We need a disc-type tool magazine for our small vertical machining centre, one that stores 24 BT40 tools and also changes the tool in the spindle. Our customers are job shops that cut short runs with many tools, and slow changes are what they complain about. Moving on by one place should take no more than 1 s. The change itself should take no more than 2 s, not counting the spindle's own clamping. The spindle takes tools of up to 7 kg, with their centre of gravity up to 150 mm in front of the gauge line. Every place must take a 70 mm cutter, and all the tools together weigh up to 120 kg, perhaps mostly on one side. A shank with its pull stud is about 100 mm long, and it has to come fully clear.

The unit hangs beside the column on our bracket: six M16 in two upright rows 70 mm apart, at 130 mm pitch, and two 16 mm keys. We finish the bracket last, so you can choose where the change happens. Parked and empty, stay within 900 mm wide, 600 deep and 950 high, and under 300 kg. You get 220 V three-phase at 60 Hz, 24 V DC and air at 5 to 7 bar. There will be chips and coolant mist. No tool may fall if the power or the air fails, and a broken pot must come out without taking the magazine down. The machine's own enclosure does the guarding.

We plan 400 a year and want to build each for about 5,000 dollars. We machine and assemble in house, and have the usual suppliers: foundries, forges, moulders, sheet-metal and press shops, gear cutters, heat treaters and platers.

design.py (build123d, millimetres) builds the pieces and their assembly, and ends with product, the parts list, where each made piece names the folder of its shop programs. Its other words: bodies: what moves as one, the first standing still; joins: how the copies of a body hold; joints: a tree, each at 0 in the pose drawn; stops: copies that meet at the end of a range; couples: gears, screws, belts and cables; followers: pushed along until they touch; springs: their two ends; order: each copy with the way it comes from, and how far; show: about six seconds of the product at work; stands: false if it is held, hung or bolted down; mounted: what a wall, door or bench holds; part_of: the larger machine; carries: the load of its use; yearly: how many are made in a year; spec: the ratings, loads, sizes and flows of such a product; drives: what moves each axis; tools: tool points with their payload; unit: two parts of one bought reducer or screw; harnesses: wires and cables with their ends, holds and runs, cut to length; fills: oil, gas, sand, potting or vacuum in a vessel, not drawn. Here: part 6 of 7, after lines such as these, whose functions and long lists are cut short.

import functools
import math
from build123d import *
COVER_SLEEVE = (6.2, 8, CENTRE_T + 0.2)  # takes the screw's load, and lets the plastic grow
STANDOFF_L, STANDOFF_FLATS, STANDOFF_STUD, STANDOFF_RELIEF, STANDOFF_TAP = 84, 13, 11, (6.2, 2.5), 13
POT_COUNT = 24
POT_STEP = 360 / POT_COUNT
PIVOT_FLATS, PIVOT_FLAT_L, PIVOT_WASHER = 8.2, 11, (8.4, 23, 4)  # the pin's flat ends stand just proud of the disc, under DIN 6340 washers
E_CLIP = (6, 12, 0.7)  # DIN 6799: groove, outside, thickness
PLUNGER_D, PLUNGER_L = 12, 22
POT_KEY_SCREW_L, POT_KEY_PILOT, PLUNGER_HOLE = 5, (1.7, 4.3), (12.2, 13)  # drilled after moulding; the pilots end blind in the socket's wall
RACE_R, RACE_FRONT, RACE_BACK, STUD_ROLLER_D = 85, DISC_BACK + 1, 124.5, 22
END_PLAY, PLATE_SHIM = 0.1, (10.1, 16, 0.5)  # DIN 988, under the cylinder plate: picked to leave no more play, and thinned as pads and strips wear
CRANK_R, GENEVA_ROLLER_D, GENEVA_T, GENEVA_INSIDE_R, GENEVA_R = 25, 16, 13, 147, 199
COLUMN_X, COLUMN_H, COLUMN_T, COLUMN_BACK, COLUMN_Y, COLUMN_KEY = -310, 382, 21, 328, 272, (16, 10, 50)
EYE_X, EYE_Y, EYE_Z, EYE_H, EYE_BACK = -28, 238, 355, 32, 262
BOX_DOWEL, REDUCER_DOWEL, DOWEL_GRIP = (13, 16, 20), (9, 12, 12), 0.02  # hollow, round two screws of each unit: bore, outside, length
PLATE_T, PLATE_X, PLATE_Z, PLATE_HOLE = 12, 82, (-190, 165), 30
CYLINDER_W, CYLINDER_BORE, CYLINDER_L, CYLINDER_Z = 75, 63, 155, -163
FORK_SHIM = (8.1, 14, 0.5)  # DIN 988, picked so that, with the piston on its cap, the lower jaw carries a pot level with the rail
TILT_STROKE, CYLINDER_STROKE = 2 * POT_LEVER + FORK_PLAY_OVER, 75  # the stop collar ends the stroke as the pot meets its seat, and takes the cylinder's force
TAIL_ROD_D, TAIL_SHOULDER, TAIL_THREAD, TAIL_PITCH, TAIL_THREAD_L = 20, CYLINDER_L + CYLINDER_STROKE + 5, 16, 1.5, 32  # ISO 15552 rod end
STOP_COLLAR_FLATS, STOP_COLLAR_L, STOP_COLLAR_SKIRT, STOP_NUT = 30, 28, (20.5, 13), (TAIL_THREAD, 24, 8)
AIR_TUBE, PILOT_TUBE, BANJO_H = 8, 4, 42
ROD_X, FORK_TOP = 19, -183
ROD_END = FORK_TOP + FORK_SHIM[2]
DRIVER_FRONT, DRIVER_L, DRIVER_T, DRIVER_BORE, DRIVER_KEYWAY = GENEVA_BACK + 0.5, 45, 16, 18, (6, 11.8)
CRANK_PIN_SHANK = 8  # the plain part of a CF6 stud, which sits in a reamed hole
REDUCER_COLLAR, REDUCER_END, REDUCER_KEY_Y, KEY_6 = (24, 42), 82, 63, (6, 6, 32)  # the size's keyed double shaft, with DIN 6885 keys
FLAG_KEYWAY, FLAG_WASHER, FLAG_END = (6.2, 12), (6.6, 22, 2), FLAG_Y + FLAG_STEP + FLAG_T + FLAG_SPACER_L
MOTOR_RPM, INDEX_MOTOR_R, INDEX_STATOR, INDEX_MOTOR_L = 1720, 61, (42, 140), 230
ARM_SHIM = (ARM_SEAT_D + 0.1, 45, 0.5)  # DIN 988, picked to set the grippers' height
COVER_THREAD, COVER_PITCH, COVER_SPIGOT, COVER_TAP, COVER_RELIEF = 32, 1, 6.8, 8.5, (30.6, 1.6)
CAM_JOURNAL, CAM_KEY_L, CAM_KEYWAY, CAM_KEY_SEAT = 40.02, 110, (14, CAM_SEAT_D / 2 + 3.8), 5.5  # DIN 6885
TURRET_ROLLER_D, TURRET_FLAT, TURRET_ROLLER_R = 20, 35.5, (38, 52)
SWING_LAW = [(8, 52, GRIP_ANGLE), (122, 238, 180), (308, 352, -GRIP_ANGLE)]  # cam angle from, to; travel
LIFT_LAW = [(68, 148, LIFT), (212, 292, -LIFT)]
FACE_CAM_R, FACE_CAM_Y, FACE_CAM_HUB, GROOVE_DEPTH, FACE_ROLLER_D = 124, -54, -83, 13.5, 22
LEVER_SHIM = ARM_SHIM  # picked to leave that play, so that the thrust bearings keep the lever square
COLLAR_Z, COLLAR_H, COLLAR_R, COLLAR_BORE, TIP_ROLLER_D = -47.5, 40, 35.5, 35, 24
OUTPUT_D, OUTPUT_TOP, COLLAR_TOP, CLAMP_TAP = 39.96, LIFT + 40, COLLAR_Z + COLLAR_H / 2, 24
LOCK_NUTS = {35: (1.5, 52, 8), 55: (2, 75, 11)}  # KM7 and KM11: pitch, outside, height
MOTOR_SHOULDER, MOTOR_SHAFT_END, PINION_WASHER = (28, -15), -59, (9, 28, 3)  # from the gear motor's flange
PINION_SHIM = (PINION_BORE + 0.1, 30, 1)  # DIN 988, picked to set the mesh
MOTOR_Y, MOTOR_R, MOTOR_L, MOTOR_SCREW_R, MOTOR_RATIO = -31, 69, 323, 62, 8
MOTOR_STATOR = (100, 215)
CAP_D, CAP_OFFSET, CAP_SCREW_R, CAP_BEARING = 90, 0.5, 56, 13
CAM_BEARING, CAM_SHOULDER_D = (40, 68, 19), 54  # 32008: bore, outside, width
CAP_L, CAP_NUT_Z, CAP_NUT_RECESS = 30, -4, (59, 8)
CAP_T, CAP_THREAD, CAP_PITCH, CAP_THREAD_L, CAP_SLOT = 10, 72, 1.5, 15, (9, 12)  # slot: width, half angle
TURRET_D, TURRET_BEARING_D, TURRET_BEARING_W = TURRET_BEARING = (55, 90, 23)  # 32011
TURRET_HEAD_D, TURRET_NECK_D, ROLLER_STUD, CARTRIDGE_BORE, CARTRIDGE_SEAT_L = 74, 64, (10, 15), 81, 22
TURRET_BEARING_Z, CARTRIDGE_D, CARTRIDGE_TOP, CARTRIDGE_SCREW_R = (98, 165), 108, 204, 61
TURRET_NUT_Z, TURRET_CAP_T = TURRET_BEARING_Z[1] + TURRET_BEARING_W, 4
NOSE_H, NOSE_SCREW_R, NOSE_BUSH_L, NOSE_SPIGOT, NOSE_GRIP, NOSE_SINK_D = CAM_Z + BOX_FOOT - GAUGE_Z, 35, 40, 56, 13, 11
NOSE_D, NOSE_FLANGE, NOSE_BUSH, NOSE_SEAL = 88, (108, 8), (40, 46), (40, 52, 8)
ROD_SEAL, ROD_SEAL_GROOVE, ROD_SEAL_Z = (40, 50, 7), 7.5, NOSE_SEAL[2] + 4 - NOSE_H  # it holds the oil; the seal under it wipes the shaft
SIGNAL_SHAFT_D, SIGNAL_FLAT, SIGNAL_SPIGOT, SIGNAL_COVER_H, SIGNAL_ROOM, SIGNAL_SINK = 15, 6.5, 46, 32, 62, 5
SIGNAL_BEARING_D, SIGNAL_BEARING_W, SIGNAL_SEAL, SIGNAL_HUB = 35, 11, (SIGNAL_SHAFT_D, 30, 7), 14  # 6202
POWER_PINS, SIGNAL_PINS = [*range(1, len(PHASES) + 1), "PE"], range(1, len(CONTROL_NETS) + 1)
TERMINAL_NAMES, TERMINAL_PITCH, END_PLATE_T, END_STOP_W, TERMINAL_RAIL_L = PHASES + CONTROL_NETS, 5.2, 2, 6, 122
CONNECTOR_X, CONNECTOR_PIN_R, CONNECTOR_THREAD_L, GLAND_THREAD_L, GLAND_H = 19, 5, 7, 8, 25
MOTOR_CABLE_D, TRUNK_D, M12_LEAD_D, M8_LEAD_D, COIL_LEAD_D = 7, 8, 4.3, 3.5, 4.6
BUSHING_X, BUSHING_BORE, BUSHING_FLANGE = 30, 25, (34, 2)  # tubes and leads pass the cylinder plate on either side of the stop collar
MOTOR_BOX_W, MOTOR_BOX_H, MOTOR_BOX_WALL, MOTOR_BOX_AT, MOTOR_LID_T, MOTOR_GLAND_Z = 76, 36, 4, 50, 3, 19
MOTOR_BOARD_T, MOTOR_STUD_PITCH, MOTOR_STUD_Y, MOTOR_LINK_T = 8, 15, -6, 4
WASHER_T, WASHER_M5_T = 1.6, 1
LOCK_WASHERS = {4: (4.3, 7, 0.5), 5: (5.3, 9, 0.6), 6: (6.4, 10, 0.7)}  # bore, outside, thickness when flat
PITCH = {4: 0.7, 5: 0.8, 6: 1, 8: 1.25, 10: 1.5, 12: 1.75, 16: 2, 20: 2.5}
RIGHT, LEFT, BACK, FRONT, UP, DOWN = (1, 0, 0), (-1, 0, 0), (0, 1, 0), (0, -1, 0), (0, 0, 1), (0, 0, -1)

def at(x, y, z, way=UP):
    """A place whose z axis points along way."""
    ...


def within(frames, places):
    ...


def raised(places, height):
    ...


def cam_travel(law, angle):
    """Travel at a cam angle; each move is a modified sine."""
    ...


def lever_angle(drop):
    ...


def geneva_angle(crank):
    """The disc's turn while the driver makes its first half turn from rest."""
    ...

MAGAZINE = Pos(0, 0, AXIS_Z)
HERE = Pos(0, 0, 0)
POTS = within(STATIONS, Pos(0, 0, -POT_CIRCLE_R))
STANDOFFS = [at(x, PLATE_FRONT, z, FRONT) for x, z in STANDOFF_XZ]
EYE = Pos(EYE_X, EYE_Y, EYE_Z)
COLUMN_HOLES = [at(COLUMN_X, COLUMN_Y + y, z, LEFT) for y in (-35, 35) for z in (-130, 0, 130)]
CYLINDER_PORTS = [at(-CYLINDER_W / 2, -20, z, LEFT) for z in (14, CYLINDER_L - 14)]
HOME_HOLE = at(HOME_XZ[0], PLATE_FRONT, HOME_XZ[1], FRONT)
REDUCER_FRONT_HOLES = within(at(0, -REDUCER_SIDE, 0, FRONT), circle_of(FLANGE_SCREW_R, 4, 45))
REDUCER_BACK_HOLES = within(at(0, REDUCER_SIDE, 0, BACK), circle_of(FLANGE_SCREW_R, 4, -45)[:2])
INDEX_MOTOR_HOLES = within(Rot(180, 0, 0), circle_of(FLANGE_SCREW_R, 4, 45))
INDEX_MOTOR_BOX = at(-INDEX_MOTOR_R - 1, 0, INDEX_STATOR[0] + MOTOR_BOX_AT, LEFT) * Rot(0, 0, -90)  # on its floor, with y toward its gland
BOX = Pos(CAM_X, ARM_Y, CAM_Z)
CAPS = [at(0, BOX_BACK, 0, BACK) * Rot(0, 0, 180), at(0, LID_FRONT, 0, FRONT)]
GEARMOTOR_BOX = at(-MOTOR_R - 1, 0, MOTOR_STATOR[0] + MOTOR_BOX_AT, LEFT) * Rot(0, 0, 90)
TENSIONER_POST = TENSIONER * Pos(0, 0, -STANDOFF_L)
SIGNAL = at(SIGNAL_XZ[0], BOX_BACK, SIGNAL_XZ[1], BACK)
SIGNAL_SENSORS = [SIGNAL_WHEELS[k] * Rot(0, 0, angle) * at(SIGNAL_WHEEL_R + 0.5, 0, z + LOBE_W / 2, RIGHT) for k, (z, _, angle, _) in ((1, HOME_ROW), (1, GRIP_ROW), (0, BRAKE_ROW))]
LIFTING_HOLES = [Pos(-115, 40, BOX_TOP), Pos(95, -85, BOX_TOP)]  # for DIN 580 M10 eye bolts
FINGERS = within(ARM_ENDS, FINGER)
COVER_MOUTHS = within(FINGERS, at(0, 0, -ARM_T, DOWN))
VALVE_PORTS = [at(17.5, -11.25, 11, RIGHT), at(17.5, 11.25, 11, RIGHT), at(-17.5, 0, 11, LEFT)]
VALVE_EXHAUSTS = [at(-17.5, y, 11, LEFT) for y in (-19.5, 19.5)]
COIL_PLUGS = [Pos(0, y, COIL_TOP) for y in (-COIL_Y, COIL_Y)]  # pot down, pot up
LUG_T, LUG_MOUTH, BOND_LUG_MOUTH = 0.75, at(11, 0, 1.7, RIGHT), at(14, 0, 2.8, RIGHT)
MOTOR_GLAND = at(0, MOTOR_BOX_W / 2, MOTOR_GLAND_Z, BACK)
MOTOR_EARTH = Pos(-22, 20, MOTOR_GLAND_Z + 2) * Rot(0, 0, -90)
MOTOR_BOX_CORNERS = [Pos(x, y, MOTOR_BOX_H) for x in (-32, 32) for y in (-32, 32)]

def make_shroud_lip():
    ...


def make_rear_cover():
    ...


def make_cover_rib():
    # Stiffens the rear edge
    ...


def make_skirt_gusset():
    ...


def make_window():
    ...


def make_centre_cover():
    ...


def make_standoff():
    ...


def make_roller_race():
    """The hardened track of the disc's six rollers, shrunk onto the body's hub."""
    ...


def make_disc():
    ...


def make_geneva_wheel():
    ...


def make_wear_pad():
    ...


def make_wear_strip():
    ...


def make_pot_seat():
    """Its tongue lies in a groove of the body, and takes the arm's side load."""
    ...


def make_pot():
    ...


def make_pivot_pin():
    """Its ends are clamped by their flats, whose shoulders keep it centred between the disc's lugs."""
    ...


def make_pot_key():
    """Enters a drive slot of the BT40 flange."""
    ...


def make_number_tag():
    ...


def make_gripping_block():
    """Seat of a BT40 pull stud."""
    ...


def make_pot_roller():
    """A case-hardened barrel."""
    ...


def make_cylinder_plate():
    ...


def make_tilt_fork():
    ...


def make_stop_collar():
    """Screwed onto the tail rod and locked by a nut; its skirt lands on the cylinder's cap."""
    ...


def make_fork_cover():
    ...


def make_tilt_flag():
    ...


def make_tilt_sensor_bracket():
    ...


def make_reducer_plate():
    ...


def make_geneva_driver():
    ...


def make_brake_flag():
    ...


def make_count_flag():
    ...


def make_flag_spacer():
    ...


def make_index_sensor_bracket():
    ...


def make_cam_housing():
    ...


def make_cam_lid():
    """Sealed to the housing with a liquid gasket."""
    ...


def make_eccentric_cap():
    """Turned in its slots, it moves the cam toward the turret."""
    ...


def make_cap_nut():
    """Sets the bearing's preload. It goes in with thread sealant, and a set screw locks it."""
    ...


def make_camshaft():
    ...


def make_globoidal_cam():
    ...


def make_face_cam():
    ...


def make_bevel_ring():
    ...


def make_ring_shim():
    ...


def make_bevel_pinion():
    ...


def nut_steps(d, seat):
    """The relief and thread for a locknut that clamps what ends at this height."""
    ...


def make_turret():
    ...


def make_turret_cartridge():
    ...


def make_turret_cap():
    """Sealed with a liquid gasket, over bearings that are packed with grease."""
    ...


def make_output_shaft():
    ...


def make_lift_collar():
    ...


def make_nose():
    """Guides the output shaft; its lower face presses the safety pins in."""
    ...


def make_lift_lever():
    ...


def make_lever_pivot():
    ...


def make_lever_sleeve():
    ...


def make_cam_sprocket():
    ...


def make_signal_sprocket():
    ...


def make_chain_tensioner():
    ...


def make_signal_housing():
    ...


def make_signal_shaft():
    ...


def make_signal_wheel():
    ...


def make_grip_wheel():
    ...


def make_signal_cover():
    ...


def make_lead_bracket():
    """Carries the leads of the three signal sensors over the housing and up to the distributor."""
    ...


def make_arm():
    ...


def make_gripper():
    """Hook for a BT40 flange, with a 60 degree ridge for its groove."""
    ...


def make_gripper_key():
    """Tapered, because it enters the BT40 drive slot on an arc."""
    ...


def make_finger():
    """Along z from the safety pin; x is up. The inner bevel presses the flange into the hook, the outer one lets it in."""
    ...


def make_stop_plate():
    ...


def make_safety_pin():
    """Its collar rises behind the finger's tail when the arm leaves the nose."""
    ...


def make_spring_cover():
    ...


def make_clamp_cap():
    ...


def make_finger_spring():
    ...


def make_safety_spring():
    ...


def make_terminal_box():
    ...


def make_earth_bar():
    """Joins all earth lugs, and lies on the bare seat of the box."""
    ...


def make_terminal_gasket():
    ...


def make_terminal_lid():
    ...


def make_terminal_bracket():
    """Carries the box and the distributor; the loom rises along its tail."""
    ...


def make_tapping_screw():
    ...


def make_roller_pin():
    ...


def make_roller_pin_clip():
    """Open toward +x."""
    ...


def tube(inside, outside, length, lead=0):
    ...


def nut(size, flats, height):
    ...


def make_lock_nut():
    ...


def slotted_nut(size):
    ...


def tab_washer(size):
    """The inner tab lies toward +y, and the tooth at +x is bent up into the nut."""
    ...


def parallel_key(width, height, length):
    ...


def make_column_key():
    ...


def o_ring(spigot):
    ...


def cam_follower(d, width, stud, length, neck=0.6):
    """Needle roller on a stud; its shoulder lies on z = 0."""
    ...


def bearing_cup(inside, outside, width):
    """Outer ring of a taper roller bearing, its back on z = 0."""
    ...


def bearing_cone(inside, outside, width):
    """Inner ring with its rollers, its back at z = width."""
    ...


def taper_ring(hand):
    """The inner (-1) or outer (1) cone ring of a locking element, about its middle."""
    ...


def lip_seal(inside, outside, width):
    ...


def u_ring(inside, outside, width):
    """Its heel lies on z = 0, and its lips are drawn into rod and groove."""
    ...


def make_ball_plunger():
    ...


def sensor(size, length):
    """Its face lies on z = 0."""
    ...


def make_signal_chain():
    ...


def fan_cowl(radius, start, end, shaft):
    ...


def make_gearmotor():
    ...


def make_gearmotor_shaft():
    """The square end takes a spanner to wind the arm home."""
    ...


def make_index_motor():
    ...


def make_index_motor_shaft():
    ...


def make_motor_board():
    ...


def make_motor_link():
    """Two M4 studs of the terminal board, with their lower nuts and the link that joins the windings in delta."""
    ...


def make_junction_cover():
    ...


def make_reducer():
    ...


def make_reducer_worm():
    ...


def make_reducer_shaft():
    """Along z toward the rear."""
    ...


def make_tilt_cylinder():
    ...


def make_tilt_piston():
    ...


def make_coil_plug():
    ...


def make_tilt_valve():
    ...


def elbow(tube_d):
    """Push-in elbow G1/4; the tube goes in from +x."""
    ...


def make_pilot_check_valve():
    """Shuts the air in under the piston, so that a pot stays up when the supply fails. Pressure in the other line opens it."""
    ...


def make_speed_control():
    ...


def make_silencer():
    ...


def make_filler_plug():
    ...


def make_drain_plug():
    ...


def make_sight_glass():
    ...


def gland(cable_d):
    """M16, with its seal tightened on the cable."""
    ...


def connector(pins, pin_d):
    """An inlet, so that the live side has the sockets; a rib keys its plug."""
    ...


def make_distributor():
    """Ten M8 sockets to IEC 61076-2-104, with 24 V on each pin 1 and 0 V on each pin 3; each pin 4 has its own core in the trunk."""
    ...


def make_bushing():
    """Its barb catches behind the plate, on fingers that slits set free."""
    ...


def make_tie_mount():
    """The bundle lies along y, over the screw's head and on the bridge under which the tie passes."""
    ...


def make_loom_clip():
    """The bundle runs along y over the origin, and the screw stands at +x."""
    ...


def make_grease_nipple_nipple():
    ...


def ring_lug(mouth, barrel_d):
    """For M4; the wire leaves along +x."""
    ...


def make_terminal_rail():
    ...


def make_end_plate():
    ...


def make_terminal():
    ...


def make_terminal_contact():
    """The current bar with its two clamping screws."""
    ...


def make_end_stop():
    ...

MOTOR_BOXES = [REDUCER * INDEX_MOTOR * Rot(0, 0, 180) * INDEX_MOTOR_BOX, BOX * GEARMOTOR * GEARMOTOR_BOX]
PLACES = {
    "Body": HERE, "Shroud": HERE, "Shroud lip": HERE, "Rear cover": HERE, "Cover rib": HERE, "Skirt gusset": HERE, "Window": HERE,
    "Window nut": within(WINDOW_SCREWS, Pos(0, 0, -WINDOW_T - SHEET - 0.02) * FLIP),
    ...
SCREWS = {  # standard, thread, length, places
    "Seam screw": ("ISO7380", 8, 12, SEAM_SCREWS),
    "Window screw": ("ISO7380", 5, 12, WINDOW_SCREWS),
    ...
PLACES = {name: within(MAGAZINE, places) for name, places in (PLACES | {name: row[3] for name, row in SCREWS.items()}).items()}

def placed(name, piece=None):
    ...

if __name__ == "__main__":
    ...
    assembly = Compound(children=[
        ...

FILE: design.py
        *placed("Shroud lip", make_shroud_lip()),  # Shroud lip
        *placed("Rear cover", make_rear_cover()),  # Rear cover
        *placed("Cover rib", make_cover_rib()),  # Cover rib
        *placed("Skirt gusset", make_skirt_gusset()),  # Skirt gusset
        *placed("Window", make_window()),  # Window
        *placed("Window nut", make_lock_nut()),  # Window nut
        *placed("Centre cover", make_centre_cover()),  # Centre cover
        *placed("Cover sleeve", tube(*COVER_SLEEVE)),  # Cover sleeve
        *placed("Standoff", make_standoff()),  # Standoff
        *placed("Column key", make_column_key()),  # Column key
        *placed("Pot seat", make_pot_seat()),  # Pot seat
        *placed("Seat washer", tube(6.4, 12, WASHER_T)),  # Seat washer
        *placed("Roller race", make_roller_race()),  # Roller race
        *placed("Disc", make_disc()),  # Disc
        *placed("Geneva wheel", make_geneva_wheel()),  # Geneva wheel
        *placed("Geneva pin", tube(3.6, 6, 24, 0.5)),  # Geneva pin
        *placed("Stud roller", cam_follower(STUD_ROLLER_D, 12, 10, 23)),  # Stud roller
        *placed("Stud roller nut", nut(10, 16, 8.4)),  # Stud roller nut
        *placed("Wear pad", make_wear_pad()),  # Wear pad
        *placed("Pot", make_pot()),  # Pot
        *placed("Number tag", make_number_tag()),  # Number tag
        *placed("Pot key", make_pot_key()),  # Pot key
        *placed("Pot key screw", make_tapping_screw()),  # Pot key screw
        *placed("Gripping block", make_gripping_block()),  # Gripping block
        *placed("Ball plunger", make_ball_plunger()),  # Ball plunger
        *placed("Pot roller", make_pot_roller()),  # Pot roller
        *placed("Roller pin", make_roller_pin()),  # Roller pin
        *placed("Roller pin clip", make_roller_pin_clip()),  # Roller pin clip
        *placed("Pivot pin", make_pivot_pin()),  # Pivot pin
        *placed("Pivot washer", tube(*PIVOT_WASHER)),  # Pivot washer
        *placed("Plate shim", tube(*PLATE_SHIM)),  # Plate shim
        *placed("Cylinder plate", make_cylinder_plate()),  # Cylinder plate
        *placed("Tilt fork", make_tilt_fork()),  # Tilt fork
        *placed("Fork cover", make_fork_cover()),  # Fork cover
        *placed("Tilt flag", make_tilt_flag()),  # Tilt flag
        *placed("Tilt sensor bracket", make_tilt_sensor_bracket()),  # Tilt sensor bracket
        *placed("Wear strip", make_wear_strip()),  # Wear strip
        *placed("Tilt cylinder", make_tilt_cylinder()),  # Tilt cylinder
        *placed("Tilt piston", make_tilt_piston()),  # Tilt piston
        *placed("Stop collar", make_stop_collar()),  # Stop collar
        *placed("Stop nut", nut(*STOP_NUT)),  # Stop nut
        *placed("Fork shim", tube(*FORK_SHIM)),  # Fork shim
        *placed("Pilot check valve", make_pilot_check_valve()),  # Pilot check valve
        *placed("Speed control", make_speed_control()),  # Speed control
        *placed("Tilt valve", make_tilt_valve()),  # Tilt valve
        *placed("Valve elbow", elbow(AIR_TUBE)),  # Valve elbow
        *placed("Air inlet", elbow(10)),  # Air inlet
        *placed("Silencer", make_silencer()),  # Silencer
        *placed("Proximity sensor", sensor(12, 45)),  # Proximity sensor
        *placed("Sensor nut", nut(12, 17, 4)),  # Sensor nut
        *placed("Reducer plate", make_reducer_plate()),  # Reducer plate
        *placed("Reducer", make_reducer()),  # Reducer
        *placed("Index sensor bracket", make_index_sensor_bracket()),  # Index sensor bracket
        *placed("Reducer shaft", make_reducer_shaft()),  # Reducer shaft
        *placed("Reducer worm", make_reducer_worm()),  # Reducer worm
        *placed("Index motor", make_index_motor()),  # Index motor
        *placed("Index motor cowl", fan_cowl(INDEX_MOTOR_R, INDEX_STATOR[1], INDEX_MOTOR_L, 11)),  # Index motor cowl
        *placed("Index motor shaft", make_index_motor_shaft()),  # Index motor shaft
        *placed("Geneva driver", make_geneva_driver()),  # Geneva driver
        *placed("Driver key", parallel_key(*KEY_6)),  # Driver key
        *placed("Flag key", parallel_key(*KEY_6)),  # Flag key
        *placed("Geneva roller", cam_follower(GENEVA_ROLLER_D, 11, 6, 16)),  # Geneva roller
        *placed("Brake flag", make_brake_flag()),  # Brake flag
        *placed("Flag spacer", make_flag_spacer()),  # Flag spacer
        *placed("Count flag", make_count_flag()),  # Count flag
        *placed("Flag washer", tube(*FLAG_WASHER)),  # Flag washer
        *placed("Reducer dowel", tube(*REDUCER_DOWEL, 0.5)),  # Reducer dowel
        *placed("Cam box dowel", tube(*BOX_DOWEL, 0.8)),  # Cam box dowel
        *placed("Cam housing", make_cam_housing()),  # Cam housing
        *placed("Cam lid", make_cam_lid()),  # Cam lid
        *placed("Globoidal cam", make_globoidal_cam()),  # Globoidal cam
        *placed("Face cam", make_face_cam()),  # Face cam
        *placed("Bevel ring", make_bevel_ring()),  # Bevel ring
        *placed("Ring shim", make_ring_shim()),  # Ring shim
        *placed("Lid dowel", tube(0, 8, 24, 0.8)),  # Lid dowel
        *placed("Eccentric cap", make_eccentric_cap()),  # Eccentric cap
        *placed("Cap O-ring", o_ring(CAP_D)),  # Cap O-ring
        *placed("Cap nut", make_cap_nut()),  # Cap nut
        *placed("Cam bearing cup", bearing_cup(*CAM_BEARING)),  # Cam bearing cup
        *placed("Cam bearing cone", bearing_cone(*CAM_BEARING)),  # Cam bearing cone
        *placed("Camshaft", make_camshaft()),  # Camshaft
        *placed("Cam key", parallel_key(CAM_KEYWAY[0], 9, CAM_KEY_L)),  # Cam key
        *placed("Cam sprocket", make_cam_sprocket()),  # Cam sprocket
        *placed("Gearmotor", make_gearmotor()),  # Gearmotor
        *placed("Gearmotor cowl", fan_cowl(MOTOR_R, MOTOR_STATOR[1], MOTOR_L, 13)),  # Gearmotor cowl
        *placed("Gearmotor shaft", make_gearmotor_shaft()),  # Gearmotor shaft
        *placed("Bevel pinion", make_bevel_pinion()),  # Bevel pinion
        *placed("Pinion key", parallel_key(*KEY_6)),  # Pinion key
        *placed("Pinion shim", tube(*PINION_SHIM)),  # Pinion shim
        *placed("Pinion washer", tube(*PINION_WASHER)),  # Pinion washer
        *placed("Turret", make_turret()),  # Turret
        *placed("Turret cartridge", make_turret_cartridge()),  # Turret cartridge
        *placed("Output shaft", make_output_shaft()),  # Output shaft
        *placed("Turret roller", cam_follower(TURRET_ROLLER_D, TURRET_ROLLER_R[1] - TURRET_ROLLER_R[0], *ROLLER_STUD, TURRET_ROLLER_R[0] - TURRET_FLAT)),  # Turret roller
        *placed("Turret bearing cup", bearing_cup(*TURRET_BEARING)),  # Turret bearing cup
        *placed("Turret bearing cone", bearing_cone(*TURRET_BEARING)),  # Turret bearing cone
        *placed("Turret tab washer", tab_washer(TURRET_D)),  # Turret tab washer
        *placed("Turret nut", slotted_nut(TURRET_D)),  # Turret nut
        *placed("Cartridge O-ring", o_ring(CARTRIDGE_D)),  # Cartridge O-ring
        *placed("Turret cap", make_turret_cap()),  # Turret cap
        *placed("Lift collar", make_lift_collar()),  # Lift collar
        *placed("Collar tab washer", tab_washer(COLLAR_BORE)),  # Collar tab washer
        *placed("Collar nut", slotted_nut(COLLAR_BORE)),  # Collar nut
        *placed("Nose", make_nose()),  # Nose
        *placed("Nose bush", tube(*NOSE_BUSH, NOSE_BUSH_L, 0.5)),  # Nose bush
        *placed("Nose seal", lip_seal(*NOSE_SEAL)),  # Nose seal
        *placed("Nose rod seal", u_ring(*ROD_SEAL)),  # Nose rod seal
        *placed("Nose O-ring", o_ring(NOSE_SPIGOT)),  # Nose O-ring
        *placed("Lift lever", make_lift_lever()),  # Lift lever
        *placed("Lever pivot", make_lever_pivot()),  # Lever pivot
        *placed("Lever shim", tube(*LEVER_SHIM)),  # Lever shim
        *placed("Lever sleeve", make_lever_sleeve()),  # Lever sleeve
        *placed("Lever needle bearing", tube(35.02, 42, 16, 0.5)),  # Lever needle bearing
        *placed("Lever thrust bearing", tube(35.1, 52, 4)),  # Lever thrust bearing
        *placed("Face cam roller", cam_follower(FACE_ROLLER_D, 12, *ROLLER_STUD, 2.5)),  # Face cam roller
        *placed("Collar roller", cam_follower(TIP_ROLLER_D, 12, *ROLLER_STUD)),  # Collar roller
        *placed("Signal housing", make_signal_housing()),  # Signal housing
        *placed("Signal shaft", make_signal_shaft()),  # Signal shaft
        *placed("Signal cover", make_signal_cover()),  # Signal cover
        *placed("Signal sprocket", make_signal_sprocket()),  # Signal sprocket
        *placed("Signal chain", make_signal_chain()),  # Signal chain
        *placed("Chain tensioner", make_chain_tensioner()),  # Chain tensioner
        *placed("Tensioner washer", tube(6.4, 12, WASHER_T)),  # Tensioner washer
        *placed("Signal bearing outer", tube(21.5, SIGNAL_BEARING_D, SIGNAL_BEARING_W, 0.3)),  # Signal bearing outer
        *placed("Signal bearing inner", tube(SIGNAL_SHAFT_D, 21.4, SIGNAL_BEARING_W)),  # Signal bearing inner
        *placed("Signal seal", lip_seal(*SIGNAL_SEAL)),  # Signal seal
        *placed("Signal O-ring", o_ring(SIGNAL_SPIGOT)),  # Signal O-ring
        *placed("Signal wheel", make_signal_wheel()),  # Signal wheel
        *placed("Grip wheel", make_grip_wheel()),  # Grip wheel
        *placed("Signal sensor", sensor(8, 30)),  # Signal sensor
        *placed("Signal sensor nut", nut(8, 13, 4)),  # Signal sensor nut
        *placed("Filler plug", make_filler_plug()),  # Filler plug
        *placed("Drain plug", make_drain_plug()),  # Drain plug
        *placed("Sight glass", make_sight_glass()),  # Sight glass
        *placed("Arm", make_arm()),  # Arm
        *placed("Arm shim", tube(*ARM_SHIM)),  # Arm shim
        *placed("Taper ring", taper_ring(-1)),  # Taper ring
        *placed("Taper sleeve", taper_ring(1)),  # Taper sleeve
        *placed("Clamp cap", make_clamp_cap()),  # Clamp cap
        *placed("Gripper", make_gripper()),  # Gripper
        *placed("Gripper pin", tube(3.6, 6, 24, 0.5)),  # Gripper pin
        *placed("Gripper key", make_gripper_key()),  # Gripper key
        *placed("Finger", make_finger()),  # Finger
        *placed("Finger spring", make_finger_spring()),  # Finger spring
        *placed("Stop plate", make_stop_plate()),  # Stop plate
        *placed("Safety pin", make_safety_pin()),  # Safety pin
        *placed("Safety bush", tube(8, 12, 8, 0.3)),  # Safety bush
        *placed("Safety wiper", tube(7.9, 12, 3, 0.3)),  # Safety wiper
        *placed("Safety spring", make_safety_spring()),  # Safety spring
        *placed("Spring cover", make_spring_cover()),  # Spring cover
        *placed("Terminal bracket", make_terminal_bracket()),  # Terminal bracket
        *placed("Terminal box", make_terminal_box()),  # Terminal box
        *placed("Terminal lid", make_terminal_lid()),  # Terminal lid
        *placed("Terminal rail", make_terminal_rail()),  # Terminal rail
        *placed("Terminal", make_terminal()),  # Terminal
        *placed("Terminal contact", make_terminal_contact()),  # Terminal contact
        *placed("Gland", gland(MOTOR_CABLE_D)),  # Gland
        *placed("Trunk gland", gland(TRUNK_D)),  # Trunk gland
        *placed("Connector", connector(POWER_PINS, 2)),  # Connector
        *placed("Signal connector", connector(SIGNAL_PINS, 1)),  # Signal connector
        *placed("End stop", make_end_stop()),  # End stop
        *placed("Terminal gasket", make_terminal_gasket()),  # Terminal gasket
        *placed("Earth bar", make_earth_bar()),  # Earth bar
        *placed("Earth washer", tube(*LOCK_WASHERS[4])),  # Earth washer
        *placed("Earth lug", ring_lug(LUG_MOUTH, 3.3)),  # Earth lug
        *placed("Phase lug", ring_lug(LUG_MOUTH, 3.3)),  # Phase lug
        *placed("Bond lug", ring_lug(BOND_LUG_MOUTH, 5.2)),  # Bond lug
        *placed("Lug washer", tube(*LOCK_WASHERS[4])),  # Lug washer
        *placed("Lug nut", nut(4, 7, 3.2)),  # Lug nut
        *placed("End plate", make_end_plate()),  # End plate
        *placed("Index motor board", make_motor_board()),  # Index motor board
        *placed("Index motor terminal", make_motor_link()),  # Index motor terminal
        *placed("Gearmotor board", make_motor_board()),  # Gearmotor board
        *placed("Gearmotor terminal", make_motor_link()),  # Gearmotor terminal
        *placed("Junction cover", make_junction_cover()),  # Junction cover
        *placed("Distributor", make_distributor()),  # Distributor
        *placed("Coil plug", make_coil_plug()),  # Coil plug
        *placed("Bushing", make_bushing()),  # Bushing
        *placed("Tie mount", make_tie_mount()),  # Tie mount
        *placed("Lead bracket", make_lead_bracket()),  # Lead bracket
        *placed("Grease nipple", make_grease_nipple_nipple()),  # Grease nipple
        *placed("Loom clip", make_loom_clip()),  # Loom clip
        *placed("Loom clip washer", tube(5.3, 10, WASHER_M5_T)),  # Loom clip washer
        *placed("Tilt flag lock washer", tube(*LOCK_WASHERS[5])),  # Tilt flag lock washer
        *placed("Tilt bracket lock washer", tube(*LOCK_WASHERS[6])),  # Tilt bracket lock washer
        *placed("Index bracket lock washer", tube(*LOCK_WASHERS[6])),  # Index bracket lock washer
        *placed("Flag lock washer", tube(*LOCK_WASHERS[6])),  # Flag lock washer
        *placed("Seam screw"),  # Seam screw
        *placed("Window screw"),  # Window screw
        *placed("Centre cover screw"),  # Centre cover screw
        *placed("Column key screw"),  # Column key screw
        *placed("Seat screw"),  # Seat screw
        *placed("Pad screw"),  # Pad screw
        *placed("Geneva screw"),  # Geneva screw
        *placed("Strip screw"),  # Strip screw
        *placed("Home dog screw"),  # Home dog screw
        *placed("Pivot screw"),  # Pivot screw
        *placed("Plate screw"),  # Plate screw
        *placed("Cylinder screw"),  # Cylinder screw
        *placed("Fork screw"),  # Fork screw
        *placed("Fork cover screw"),  # Fork cover screw
        *placed("Tilt flag screw"),  # Tilt flag screw
        *placed("Tilt bracket screw"),  # Tilt bracket screw
        *placed("Valve screw"),  # Valve screw
        *placed("Reducer plate screw"),  # Reducer plate screw
        *placed("Reducer screw"),  # Reducer screw
        *placed("Index motor screw"),  # Index motor screw
        *placed("Index bracket screw"),  # Index bracket screw
        *placed("Driver set screw"),  # Driver set screw
        *placed("Flag screw"),  # Flag screw
        *placed("Cam box screw"),  # Cam box screw
        *placed("Lid screw"),  # Lid screw
        *placed("Cap screw"),  # Cap screw
        *placed("Nut set screw"),  # Nut set screw
        *placed("Ring screw"),  # Ring screw
        *placed("Gearmotor screw"),  # Gearmotor screw
        *placed("Pinion screw"),  # Pinion screw
        *placed("Lever set screw"),  # Lever set screw
        *placed("Turret set screw"),  # Turret set screw
        *placed("Cartridge screw"),  # Cartridge screw
        *placed("Nose screw"),  # Nose screw
        *placed("Signal screw"),  # Signal screw
        *placed("Signal housing screw"),  # Signal housing screw
        *placed("Tensioner screw"),  # Tensioner screw
        *placed("Sprocket set screw"),  # Sprocket set screw
        *placed("Wheel set screw"),  # Wheel set screw
        *placed("Clamp screw"),  # Clamp screw
        *placed("Gripper screw"),  # Gripper screw
        *placed("Key screw"),  # Key screw
        *placed("Stop plate screw"),  # Stop plate screw
        *placed("Terminal bracket screw"),  # Terminal bracket screw
        *placed("Rail screw"),  # Rail screw
        *placed("Terminal lid screw"),  # Terminal lid screw
        *placed("Earth screw"),  # Earth screw
        *placed("Earth stud"),  # Earth stud
        *placed("Junction cover screw"),  # Junction cover screw
        *placed("Distributor screw"),  # Distributor screw
        *placed("Coil plug screw"),  # Coil plug screw
        *placed("Tie mount screw"),  # Tie mount screw
        *placed("Lead bracket screw"),  # Lead bracket screw
        *placed("Loom clip screw"),  # Loom clip screw
    ])


# ---- The product
def every(*names):
    return [f"{name}-{k + 1}" for name in names for k in range(len(PLACES[name]))]


def nth(k, count, *names):
    """The copies that belong to one of count like units."""
    return [copy for name in names for per in [len(PLACES[name]) // count] for copy in every(name)[k * per:(k + 1) * per]]


def spot(place, x=0, y=0, z=0):
    return [round(v, 3) for v in (MAGAZINE * place * Pos(x, y, z)).position]


def way(place, x=0, y=0, z=1):
    return [round(v, 5) for v in (place * Pos(x, y, z)).position - place.position]


def thread(male, d, pitch, start, end, place=HERE):
    return {"male": male, "d": d, "pitch": pitch, "from": list((place * Pos(0, 0, start)).position), "to": list((place * Pos(0, 0, end)).position)}


def nut_thread(d, seat):
    return thread(True, d, LOCK_NUTS[d][0], *[end for _, end in nut_steps(d, seat)])


def tapped(places, d, pitch, depth):
    return [thread(False, d, pitch, 0, -depth, place) for place in places]


def made(material, finish, *names, **more):
    return {name: {"folder": name.lower().replace(" ", "_"), "material": material, "finish": finish, **more} for name in names}


def bought(unit, material, finish, grams, *threads):
    return {"bought": unit, "material": material, "finish": finish, "grams": grams, **({"threads": list(threads)} if threads else {})}


def put(names, start, travel):
    return {"put": [copy for name in names for copy in (every(name) if name in PLACES else [name])], "from": list(start), "travel": travel}


def axially(name, travel=None, sign=1, only=None):
    """Steps that bring the copies of a piece in along their own axes; those from one side share a step."""
    sides = {}
    for copy, place in zip(every(name), PLACES[name]):
        if only is None or copy in only:
            sides.setdefault(tuple(v + 0 for v in way(place, z=sign)), []).append(copy)
    return [put(copies, side, travel or SCREWS[name][2] + 2) for side, copies in sides.items()]


def locked(name):
    return [*axially(f"{name} lock washer", 5), *axially(f"{name} screw")]


def group(name, first, *steps):
    return {"group": name, "steps": [{"put": put(first, UP, 0)["put"]}, *steps]}


def pot_steps(k):
    pot, mine = POTS[k], functools.partial(nth, k, POT_COUNT)
    return [group(f"pot {k + 1}", mine("Pot"), put(mine("Gripping block"), BACK, 55), *axially("Ball plunger", 28, only=mine("Ball plunger")),
                  *axially("Pot key", 10, only=mine("Pot key")), *axially("Pot key screw", 10, only=mine("Pot key screw")),
                  put(mine("Number tag"), FRONT, 15), put(mine("Pot roller"), FRONT, 30), put(mine("Roller pin", "Pivot pin"), way(pot, 1, 0, 0), 60),
                  put(mine("Roller pin clip"), way(pot, z=-1), 12)),
            put([f"@pot {k + 1}"], FRONT, 130)]


def arm_end_steps(k):
    mine = functools.partial(nth, k, 2)
    return [put(mine("Gripper"), UP, 30), put(mine("Finger spring"), way(FINGERS[k], 1, 0, 0), 110), put(mine("Finger"), way(FINGERS[k], 1, 0, 0), 160)]


def cap_steps(k):
    mine, out = functools.partial(nth, k, 2), way(CAPS[k])
    return [group(f"cap {k + 1}", mine("Eccentric cap"), put(mine("Cap O-ring"), way(CAPS[k], z=-1), 30)), put([f"@cap {k + 1}"], out, 45),
            *axially("Cap screw", only=mine("Cap screw")), *[put(mine(name), out, 50) for name in ("Cam bearing cone", "Cam bearing cup", "Cap nut")],
            *axially("Nut set screw", 32, only=mine("Nut set screw"))]


def joint(name, kind, on, place, axis, **more):
    return {"name": name, "type": kind, "on": on, "moves": name, "at": spot(place), "axis": list(axis), **more}


def index_pose(angle):
    stations, crank = divmod(angle, 180)
    return {"index": angle, "disc": round(stations * POT_STEP + geneva_angle(crank), 3)}


def cam_pose(angle):
    drop = cam_travel(LIFT_LAW, angle)
    return {"cam": angle, "arm swing": round(cam_travel(SWING_LAW, angle), 3), "arm lift": round(drop, 3), "lever": round(lever_angle(0) - lever_angle(drop), 3)}


def frames(poses):
    return [{"move": pose, "seconds": 0.08, "steady": True} for pose in poses]


def motor_box_threads(box):
    return [*tapped(within(box, [*MOTOR_BOX_CORNERS, MOTOR_EARTH]), 4, PITCH[4], 10), *tapped([box * MOTOR_GLAND], 16, 1.5, MOTOR_BOX_WALL)]


def signal_sensor_steps(k):
    """The lock nut doesn't pass the plug, so it is run on from the sensor's face."""
    place, name = BOX * SIGNAL * SIGNAL_SENSORS[k], f"signal sensor {k + 1}"
    return [group(name, [f"Signal sensor-{k + 1}"], put([f"Signal sensor nut-{k + 1}"], way(place, z=-1), 20)), put([f"@{name}"], way(place), 20)]


def tie_mount_steps(*numbers):
    return [step for k in numbers for name in ("Tie mount", "Tie mount screw") for step in axially(name, 20, only=[f"{name}-{k}"])]


def motor_box_steps(k):
    """A motor gets its cable on the bench."""
    mine, out = functools.partial(nth, k, 2), way(MOTOR_BOXES[k])
    return [*axially("Gland", 12, only=[f"Gland-{k + 3}"]), put([*mine("Phase lug"), f"Earth lug-{k + 4}"], out, 30),
            *[put([*every(name)[3 * k:3 * k + 3], f"{earth}-{k + 4}"], out, 30) for name, earth in (("Lug washer", "Earth washer"), ("Lug nut", "Earth screw"))],
            put(mine("Junction cover"), out, 10), put(mine("Junction cover screw"), out, 15)]


WHITE, BLACK, IRON = "#e6ebee paint", "blackened steel", "#2a2d30 paint"
BEARING_STEEL = "bearing steel 100Cr6"
GEARMOTOR_UNIT = "helical brake gear motor 0.55 kW, 220 V 60 Hz 2.8 A, 1720 rpm, ratio 8, 22 N m, with thermal protector, brake 8 N m without hand release, and fast rectifier"
INDEX_MOTOR_UNIT = "IEC induction brake motor 63 B14, 0.18 kW, 220 V 60 Hz 1.2 A, 1720 rpm, 1 N m, with thermal protector, brake 2 N m and fast rectifier"
MOTOR_UNITS = {"Index motor": INDEX_MOTOR_UNIT, "Gearmotor": GEARMOTOR_UNIT}
REDUCER_UNIT = "worm gearbox 040, ratio 40, keyed shaft 18 at both ends, motor 63 B14, 45 N m"
TERMINAL_UNIT = "snap-on terminal for a 35 mm rail, 2.5 mm2, 800 V 24 A"
CYLINDER_UNIT = f"twin-rod air cylinder {CYLINDER_BORE} x {CYLINDER_STROKE} with a single through rod, cushioned, 1680 N at 6 bar"

PIECES = {
    **made("steel DC01", WHITE, "Shroud", "Shroud lip", "Rear cover", "Cover rib", "Skirt gusset"),
    **made("steel DC01", BLACK, "Pot key"),
    **made("steel DC01", "steel", "Ring shim"),
    **made("acrylic", "#08090b plastic", "Window"),
    **made("ABS", "#eef1f5 plastic", "Centre cover"),
    **made("cast iron GJL-300", IRON, "Body", threads=tapped(COLUMN_HOLES, 16, 2, COLUMN_T) + tapped([EYE], 20, 2.5, EYE_H)),
    **made("cast iron GJL-300", IRON, "Cam housing", threads=tapped([TENSIONER_POST], 8, 1.25, 13) + tapped(LIFTING_HOLES, 10, 1.5, 19)),
    **made("cast iron GJL-300", IRON, "Cam lid", "Turret cartridge", "Nose"),
    **made("cast iron GJL-300", IRON, "Eccentric cap", threads=[thread(False, CAP_THREAD, CAP_PITCH, CAP_T, CAP_T - CAP_THREAD_L, Pos(0, -CAP_OFFSET, 0))]),
    **made("aluminium A356", "#141517 paint", "Disc"),
    **made("aluminium A356", WHITE, "Terminal box", "Terminal lid"),
    **made("PA6-GF30", "#111216 plastic", "Pot"),
    **made("rubber NBR", "black rubber", "Terminal gasket"),
    **made("brass C260", "brass", "Earth bar"),
    **made("PA6 cast", "black plastic", "Pot seat"),
    **made("acetal (POM)", "white plastic", "Wear pad", "Wear strip", "Chain tensioner"),
    **made("aluminium 5052-H32", "aluminium", "Number tag"),
    **made("aluminium 6061-T6", "aluminium", "Reducer plate", "Signal housing"),
    **made("aluminium 6061-T6", "aluminium", "Signal cover", threads=tapped(raised(SIGNAL_SENSORS, 14), 8, 1, 11)),
    **made("aluminium 6061-T6", "black anodised", "Gripping block"),
    **made("aluminium 7075-T6", "black anodised", "Arm", threads=tapped(COVER_MOUTHS, COVER_THREAD, COVER_PITCH, COVER_SPIGOT)),
    **made("mild steel S235", BLACK, "Turret cap"),
    **made("mild steel S235", BLACK, "Cylinder plate", threads=tapped(STANDOFFS, 8, 1.25, PLATE_T) + tapped([HOME_HOLE], 12, 1, PLATE_T)),
    **made("mild steel S235", "zinc steel", "Fork cover", "Tilt flag", "Tilt sensor bracket", "Brake flag", "Count flag", "Index sensor bracket", "Terminal bracket", "Lead bracket"),
    **made("free-cutting steel 11SMnPb30", BLACK, "Pot roller", "Flag spacer", "Signal wheel", "Grip wheel"),
    **made("free-cutting steel 11SMnPb30", "zinc steel", "Standoff", threads=[thread(True, 8, PITCH[8], -STANDOFF_RELIEF[1], -STANDOFF_STUD)]),
    **made("free-cutting steel 11SMnPb30", BLACK, "Stop collar", threads=[thread(False, TAIL_THREAD, TAIL_PITCH, STOP_COLLAR_L, STOP_COLLAR_SKIRT[1])]),
    **made("steel C45", BLACK, "Pivot pin", "Tilt fork", "Geneva driver", "Gripper", "Finger", "Stop plate", "Safety pin"),
    **made("steel C45", BLACK, "Cap nut", threads=[thread(True, CAP_THREAD, CAP_PITCH, CAP_NUT_Z, CAP_T - 1)]),

    **made("mild steel S235", BLACK, "Spring cover", threads=[thread(True, COVER_THREAD, COVER_PITCH, COVER_RELIEF[1], COVER_SPIGOT)]),
    **made("steel C45", "steel", "Gripper key", "Camshaft", "Lift lever", "Lever sleeve", "Cam sprocket", "Signal sprocket", "Signal shaft"),
    **made("case-hardening steel 20MnCr5", "steel", "Lever pivot"),
    **made("alloy steel 42CrMo4", "grey steel", "Bevel ring", "Bevel pinion"),
    **made("nitriding steel 31CrMoV9", "grey steel", "Geneva wheel", "Globoidal cam", "Face cam", "Lift collar"),
    **made("alloy steel 42CrMo4", "steel", "Turret", threads=[nut_thread(TURRET_D, TURRET_NUT_Z)]),
    **made("alloy steel 42CrMo4", "steel", "Output shaft", threads=[nut_thread(COLLAR_BORE, COLLAR_TOP)]),
    **made("alloy steel 42CrMo4", BLACK, "Clamp cap"),
    **made(BEARING_STEEL, "ground steel", "Roller race"),
    **made("spring steel", "steel", "Finger spring", "Safety spring"),
    **{name: {"bought": f"{standard} M{size}x{length}", "finish": "zinc steel" if standard == "ISO7380" else BLACK} for name, (standard, size, length, _) in SCREWS.items()},
    "Pot key screw": {"bought": f"TAPPING 2.2x{POT_KEY_SCREW_L}", "finish": BLACK},
    **dict.fromkeys(["Seat washer", "Tensioner washer"], {"bought": "ISO7089 M6"}),
    "Window nut": {"bought": "ISO7040 M5"},
    "Lug nut": {"bought": "ISO4032 M4"},
    "Stop nut": {"bought": f"ISO4035 M{TAIL_THREAD}x{TAIL_PITCH}"},
    "Loom clip washer": {"bought": "ISO7089 M5"},
    "Stud roller nut": {"bought": "ISO4032 M10x1.25"},  # the fine nut of ISO 8673
    "Roller pin": bought("headed pin 8 x 39 with a groove for a clip, grip 36.5", "steel C45", BLACK, 17),
    "Roller pin clip": {"bought": f"DIN6799 {E_CLIP[0]}", "finish": BLACK},
    "Lid dowel": {"bought": "ISO2338 8x24"},
    **dict.fromkeys(["Signal bearing outer", "Signal bearing inner"], {"bought": "BEARING 6202"}),  # 6202-2Z, greased for life
    **{f"{name} O-ring": {"bought": f"ORING {d - 4}x2.5", "material": "rubber NBR"} for name, d in (("Cap", CAP_D), ("Cartridge", CARTRIDGE_D), ("Nose", NOSE_SPIGOT), ("Signal", SIGNAL_SPIGOT))},
    "Pivot washer": bought("heavy washer DIN 6340 M8, 23 x 4, hardened and tempered", "steel C45", BLACK, 11),
    "Flag washer": bought("extra large washer ISO7094 M6, 22 x 2", "mild steel", "zinc steel", 5.4),
    "Pinion washer": bought("extra large washer ISO7094 M8, 28 x 3", "mild steel", "steel", 13),
    "Fork shim": bought("shim ring 8 x 14 x 0.5, steel, DIN 988", "steel", "steel", 0.4),
    "Plate shim": bought("shim ring 10 x 16 x 0.5, steel, DIN 988", "steel", "steel", 0.47),
    "Pinion shim": bought("shim ring 22 x 30 x 1, steel, DIN 988", "steel", "steel", 2.5),
    **dict.fromkeys(["Arm shim", "Lever shim"], bought("shim ring 35 x 45 x 0.5, steel, DIN 988", "steel", "steel", 2.4)),
    "Cam box dowel": bought("hollow dowel 13 x 16 x 20, ground", "steel C45", "ground steel", 10.5),
    "Reducer dowel": bought("hollow dowel 9 x 12 x 12, ground", "steel C45", "ground steel", 4.6),
    **dict.fromkeys(["Earth washer", "Lug washer"], bought("serrated locking washer M4, 4.3 x 7 x 0.5", "spring steel", "zinc steel", 0.1)),
    **dict.fromkeys(["Geneva pin", "Gripper pin"], bought("spring pin ISO8752 6 x 24", "spring steel", BLACK, 3.3)),
    "Tilt flag lock washer": bought("serrated locking washer M5, 5.3 x 9 x 0.6", "spring steel", BLACK, 0.2),
    **dict.fromkeys(["Tilt bracket lock washer", "Index bracket lock washer", "Flag lock washer"], bought("serrated locking washer M6, 6.4 x 10 x 0.7", "spring steel", BLACK, 0.25)),
    "Cover sleeve": bought("spacer sleeve 6.2 x 8 x 5.2", "mild steel", "zinc steel", 0.8),
    "Column key": bought("parallel key DIN6885 C 16 x 10 x 50", "steel C45", "steel", 54),
    "Cam key": bought("parallel key DIN6885 A 14 x 9 x 110", "steel C45", "steel", 106),
    **dict.fromkeys(["Driver key", "Flag key", "Pinion key"], bought("parallel key DIN6885 A 6 x 6 x 32", "steel C45", "steel", 8.7)),
    **dict.fromkeys(["Taper ring", "Taper sleeve"], bought("taper locking element 35 x 40 x 7, pair of cone rings", "alloy steel 42CrMo4", "steel", 8)),
    "Ball plunger": bought("ball plunger M12 x 22 with heavy spring, ball 8, stroke 2.5, 55 to 110 N", "mild steel", BLACK, 17, thread(True, PLUNGER_D, PITCH[PLUNGER_D], 0, PLUNGER_L)),
    "Stud roller": bought("cam follower needle roller bearing CF10, 22 x 12", BEARING_STEEL, "steel", 45, thread(True, 10, 1.25, -11, -23)),
    "Geneva roller": bought("cam follower needle roller bearing CF6, 16 x 11", BEARING_STEEL, "steel", 19, thread(True, 6, 1, -CRANK_PIN_SHANK, -DRIVER_T)),
    **{name: bought(f"cam follower needle roller bearing {size}, plain stud 10 x 15", BEARING_STEEL, "steel", 46) for name, size in (("Face cam roller", "22 x 12"), ("Collar roller", "24 x 12"))},
    "Turret roller": bought("cam follower needle roller bearing 20 x 14, plain stud 10 x 15", BEARING_STEEL, "steel", 44),
    "Cam bearing cup": bought("taper roller bearing 32008, 40 x 68 x 19", BEARING_STEEL, "ground steel", 89),
    "Cam bearing cone": bought("taper roller bearing 32008, 40 x 68 x 19", BEARING_STEEL, "ground steel", 181),
    "Turret bearing cup": bought("taper roller bearing 32011, 55 x 90 x 23", BEARING_STEEL, "ground steel", 170),
    "Turret bearing cone": bought("taper roller bearing 32011, 55 x 90 x 23", BEARING_STEEL, "ground steel", 390),
    "Lever needle bearing": bought("drawn cup needle bearing HK3516, 35 x 42 x 16", BEARING_STEEL, "steel", 36),
    "Lever thrust bearing": bought("needle thrust bearing AXK3552 with two washers, 35 x 52 x 4", BEARING_STEEL, "steel", 28),
    "Nose bush": bought("sintered bronze bush 40 x 46 x 40", "sintered bronze", "bronze", 108),
    "Safety bush": bought("sintered bronze bush 8 x 12 x 8, oiled", "sintered bronze", "bronze", 3.3),
    "Safety wiper": bought("rod wiper 8 x 12 x 3, NBR", "rubber NBR", "black rubber", 0.25),
    "Nose seal": bought("rod wiper 40 x 52 x 8, NBR in a steel case", "rubber NBR", "black rubber", 14),
    "Nose rod seal": bought("rod seal 40 x 50 x 7, U-ring, NBR", "rubber NBR", "black rubber", 5),
    "Signal seal": bought("rotary shaft seal 15 x 30 x 7, type AS, nbr", "rubber NBR", "black rubber", 6),
    "Turret nut": bought("locknut KM11, M55 x 2", "steel C45", "steel", 158, thread(False, 55, 2, 0, 11)),
    "Collar nut": bought("locknut KM7, M35 x 1.5", "steel C45", "steel", 60, thread(False, 35, 1.5, 0, 8)),
    "Turret tab washer": bought("tab washer MB11, DIN 5406", "mild steel", "steel", 20),
    "Collar tab washer": bought("tab washer MB7, DIN 5406", "mild steel", "steel", 10),
    "Signal chain": bought("roller chain 04C-1 (25H), simplex, 92 pitches", "steel", "grey steel", 85),
    "Filler plug": bought("breather plug M20x1.5 with captive seal", "brass", "brass", 85, thread(True, 20, 1.5, 0, -12)),
    "Drain plug": bought("screw plug DIN908 M20x1.5 with captive seal", "mild steel S235", "zinc steel", 42, thread(True, 20, 1.5, 0, -14)),
    "Sight glass": bought("oil sight glass G3/4 with seal", "brass", "brass", 45, thread(True, 26.44, 1.814, 0, -10)),
    "Gearmotor": bought(GEARMOTOR_UNIT, "aluminium", "#15171a paint", 11000, *motor_box_threads(GEARMOTOR_BOX)),
    "Gearmotor cowl": bought(GEARMOTOR_UNIT, "mild steel", "#0d0e10 paint", 450),
    "Gearmotor shaft": bought(GEARMOTOR_UNIT, "steel C45", "steel", 2500, *tapped([at(0, 0, MOTOR_SHAFT_END, DOWN)], 8, 1.25, 19)),
    "Index motor": bought(INDEX_MOTOR_UNIT, "aluminium", "grey paint", 4600, *tapped(INDEX_MOTOR_HOLES, 5, 0.8, 12), *motor_box_threads(INDEX_MOTOR_BOX)),
    "Index motor cowl": bought(INDEX_MOTOR_UNIT, "mild steel", "black paint", 250),
    "Index motor shaft": bought(INDEX_MOTOR_UNIT, "steel C45", "steel", 1000),
    **{f"{name} board": bought(unit, "PBT-GF30", "white plastic", 15) for name, unit in MOTOR_UNITS.items()},
    **{f"{name} terminal": bought(unit, "brass", "brass", 7, thread(True, 4, PITCH[4], MOTOR_LINK_T, MOTOR_LINK_T + 7)) for name, unit in MOTOR_UNITS.items()},
    "Junction cover": bought("junction box cover 76 x 76 with gasket, as supplied with its unit", "aluminium", "black paint", 46),
    "Reducer": bought(REDUCER_UNIT, "aluminium", "grey paint", 1750, *tapped(REDUCER_FRONT_HOLES + REDUCER_BACK_HOLES, 6, 1, 11)),
    "Reducer shaft": bought(REDUCER_UNIT, "steel C45", "steel", 550, *tapped([Pos(0, 0, REDUCER_END)], 6, 1, 16)),
    "Reducer worm": bought(REDUCER_UNIT, "case-hardening steel", "steel", 250),
    "Tilt cylinder": bought(CYLINDER_UNIT, "aluminium", "aluminium", 1400, *tapped(CYLINDER_PORTS, 13.16, 1.337, 9)),
    "Tilt piston": bought(CYLINDER_UNIT, "chromed steel C45", "chrome", 900, *tapped([at(x, 0, ROD_END - CYLINDER_Z, DOWN) for x in (-ROD_X, ROD_X)], 8, 1.25, 20),
                          thread(True, TAIL_THREAD, TAIL_PITCH, TAIL_SHOULDER, TAIL_SHOULDER + TAIL_THREAD_L)),
    "Tilt valve": bought("pneumatic solenoid valve 5/2, G1/4, 24 V DC 3 W, two coils", "aluminium", "aluminium", 320, *tapped(VALVE_PORTS, 13.16, 1.337, 10), *tapped(VALVE_EXHAUSTS, 9.73, 0.907, 8),
                         *tapped(COIL_PLUGS, 3, 0.5, 6)),
    **{name: bought(unit, "brass", "nickel", grams, thread(True, 13.16, 1.337, 0, -7)) for name, unit, grams in (
        ("Pilot check valve", "push-in elbow with pilot-operated check valve and exhaust throttle G1/4, 8 mm tube, pilot 4 mm, 10 bar", 60),
        ("Speed control", "push-in elbow with exhaust throttle G1/4, 8 mm tube, branch 4 mm, 10 bar", 52),
        ("Valve elbow", "brass push-in elbow G1/4, 8 mm tube, 10 bar", 26), ("Air inlet", "brass push-in elbow G1/4, 10 mm tube, 10 bar", 26))},
    "Silencer": bought("sintered bronze silencer G1/8", "brass", "brass", 9, thread(True, 9.73, 0.907, 0, -6)),
    "Proximity sensor": bought("inductive sensor M12, flush, 2 mm, PNP 24 V, with cable", "brass", "nickel", 26, thread(True, 12, 1, 0, 40)),
    "Sensor nut": bought("hex lock nut M12x1, 17 across flats, 4 high", "brass", "nickel", 4.6, thread(False, 12, 1, 0, 4)),
    "Signal sensor": bought("inductive sensor M8, flush, 1.5 mm, PNP 24 V, with cable", "brass", "nickel", 10, thread(True, 8, 1, 0, 25)),
    "Signal sensor nut": bought("hex lock nut M8x1, 13 across flats, 4 high", "brass", "nickel", 3.2, thread(False, 8, 1, 0, 4)),
    "Terminal rail": bought("DIN rail 35 x 7.5, 122 long", "mild steel", "zinc steel", 45),
    "Terminal": bought(TERMINAL_UNIT, "PA6-GF30 V0", "light grey plastic", 3.8),
    "Terminal contact": bought(TERMINAL_UNIT, "brass", "nickel", 3.5),
    **dict.fromkeys(["Gland", "Trunk gland"], bought("cable gland M16 x 1.5 for a tapped wall, cable 4.5 to 10, nylon, IP68", "PA6", "black plastic", 8, thread(True, 16, 1.5, 0, -GLAND_THREAD_L))),
    "Distributor": bought("passive distribution box, 10 sockets M8 3 pins, with moulded PUR cable 12 x 0.34 mm2, 24 V DC, IP67", "PBT-GF30", "grey plastic", 120),
    "Coil plug": bought("valve plug, industrial form B 11 mm, 24 V, with gasket, suppressor diode and moulded PUR cable", "PA6", "black plastic", 18),
    "Bushing": bought(f"nylon snap bushing for a {PLATE_HOLE} mm hole in a {PLATE_T} mm panel, bore {BUSHING_BORE}", "PA6", "black plastic", 3.3),
    "Tie mount": bought("nylon cable tie mount 20 x 10, M4, for ties up to 4.8", "PA6", "black plastic", 0.5),
    "End plate": bought("end plate for a 2.5 mm2 rail terminal, 2 thick", "PA6-GF30 V0", "orange plastic", 4),
    **{name: bought(unit, "brass", "nickel", 60, thread(True, 25, 1.5, 0, -CONNECTOR_THREAD_L)) for name, unit in (
        ("Connector", "mains inlet, circular connector M25, 6 pins and earth, panel, with leads, 250 V, 16 A"), ("Signal connector", "circular connector M25, 12 pins, panel, with leads, 24 V DC, 8 A"))},
    "End stop": bought(f"snap-on end stop for a 35 mm rail, {END_STOP_W} wide", "PA6-GF30 V0", "grey plastic", 5),
    **dict.fromkeys(["Earth lug", "Phase lug"], bought("bare crimp ring terminal M4, 0.5-1.5 mm2", "copper, tinned", "tin", 0.56)),
    "Bond lug": bought("bare crimp ring terminal M4, 4-6 mm2", "copper, tinned", "tin", 1.1),
    "Grease nipple": bought("grease nipple M6, DIN 71412 A, straight", "zinc steel", "zinc steel", 3.1, thread(True, 6, 1, 0, -5.5)),
    "Loom clip": bought("nylon P-clip 16 mm, 12 wide, M5, black", "PA6", "black plastic", 1.64),
}

POT_PARTS = ("Pot", "Pot key", "Pot key screw", "Number tag", "Gripping block", "Ball plunger", "Pot roller", "Roller pin", "Roller pin clip")
BODIES = {
    "frame": ["Body-1"],
    "index": every("Geneva driver", "Geneva roller", "Driver key", "Driver set screw", "Reducer shaft", "Flag key", "Brake flag", "Flag spacer", "Count flag", "Flag washer", "Flag lock washer", "Flag screw"),
    "index rotor": every("Reducer worm", "Index motor shaft"),
    "disc": every("Disc", "Geneva wheel", "Geneva pin", "Geneva screw", "Stud roller", "Stud roller nut", "Wear pad", "Pad screw", "Home dog screw", "Pivot pin", "Pivot washer", "Pivot screw"),
    "tilt": every("Tilt piston", "Stop collar", "Stop nut", "Fork shim", "Tilt fork", "Fork screw", "Fork cover", "Fork cover screw", "Tilt flag", "Tilt flag lock washer", "Tilt flag screw"),
    **{f"pot {k + 1}": nth(k, POT_COUNT, *POT_PARTS) for k in range(POT_COUNT)},
    "cam": every("Camshaft", "Cam key", "Globoidal cam", "Cam sprocket", "Face cam", "Bevel ring", "Ring shim", "Ring screw", "Cam bearing cone"),
    "pinion": every("Gearmotor shaft", "Bevel pinion", "Pinion key", "Pinion shim", "Pinion washer", "Pinion screw"),
    "signal": every("Signal shaft", "Signal sprocket", "Sprocket set screw", "Signal wheel", "Grip wheel", "Wheel set screw", "Signal bearing inner"),
    "lever": every("Lift lever", "Lever needle bearing", "Face cam roller", "Collar roller", "Lever set screw"),
    "arm swing": every("Turret", "Turret roller", "Turret set screw", "Turret bearing cone", "Turret tab washer", "Turret nut"),
    "arm lift": every("Output shaft", "Lift collar", "Collar tab washer", "Collar nut", "Arm", "Arm shim", "Taper ring", "Taper sleeve", "Clamp cap", "Clamp screw", "Gripper", "Gripper screw", "Gripper pin", "Gripper key", "Key screw",
                      "Stop plate", "Stop plate screw", "Safety bush", "Safety wiper", "Spring cover", "Finger spring", "Safety spring"),
    **{f"finger {k}": [f"Finger-{k}"] for k in (1, 2)},
    **{f"safety pin {k}": [f"Safety pin-{k}"] for k in (1, 2)},
}

JOINS = [
    ["Shroud lip-1", "Shroud-1", "weld"], ["Cover rib-1", "Rear cover-1", "weld"], ["Skirt gusset-1", "Rear cover-1", "weld"],  # TIG, stitched from inside
    *[[f"{name}-{k + 1}", f"{host}-{k + 1}", how] for k in range(POT_COUNT) for name, host, how in (("Number tag", "Pot", "glue"), ("Roller pin clip", "Roller pin", "snap"))],
    *[[copy, host, "press"] for name, host in (
        ("Cam bearing cone", "Camshaft-1"), ("Turret bearing cone", "Turret-1"), ("Turret bearing cup", "Turret cartridge-1"), ("Nose bush", "Nose-1"), ("Nose seal", "Nose-1"),
        ("Lever needle bearing", "Lift lever-1"), ("Signal bearing outer", "Signal housing-1"), ("Signal seal", "Signal housing-1"), ("Lid dowel", "Cam housing-1"),
        ("Safety bush", "Arm-1"), ("Safety wiper", "Arm-1"), ("Gripper pin", "Arm-1"), ("Geneva pin", "Disc-1"), ("Roller race", "Body-1"),
        ("Cam box dowel", "Body-1"), ("Reducer dowel", "Body-1")) for copy in every(name)],
    *[[copy, host, "press"] for name, host in (("Taper ring", "Output shaft-1"), ("Taper sleeve", "Arm-1")) for copy in every(name)],  # they slide in, and the clamp screw spreads them
    *[[copy, "Terminal rail-1", "snap"] for copy in every("Terminal", "End plate", "End stop")],
    *[[copy, "Cylinder plate-1", "snap"] for copy in every("Bushing")],
]
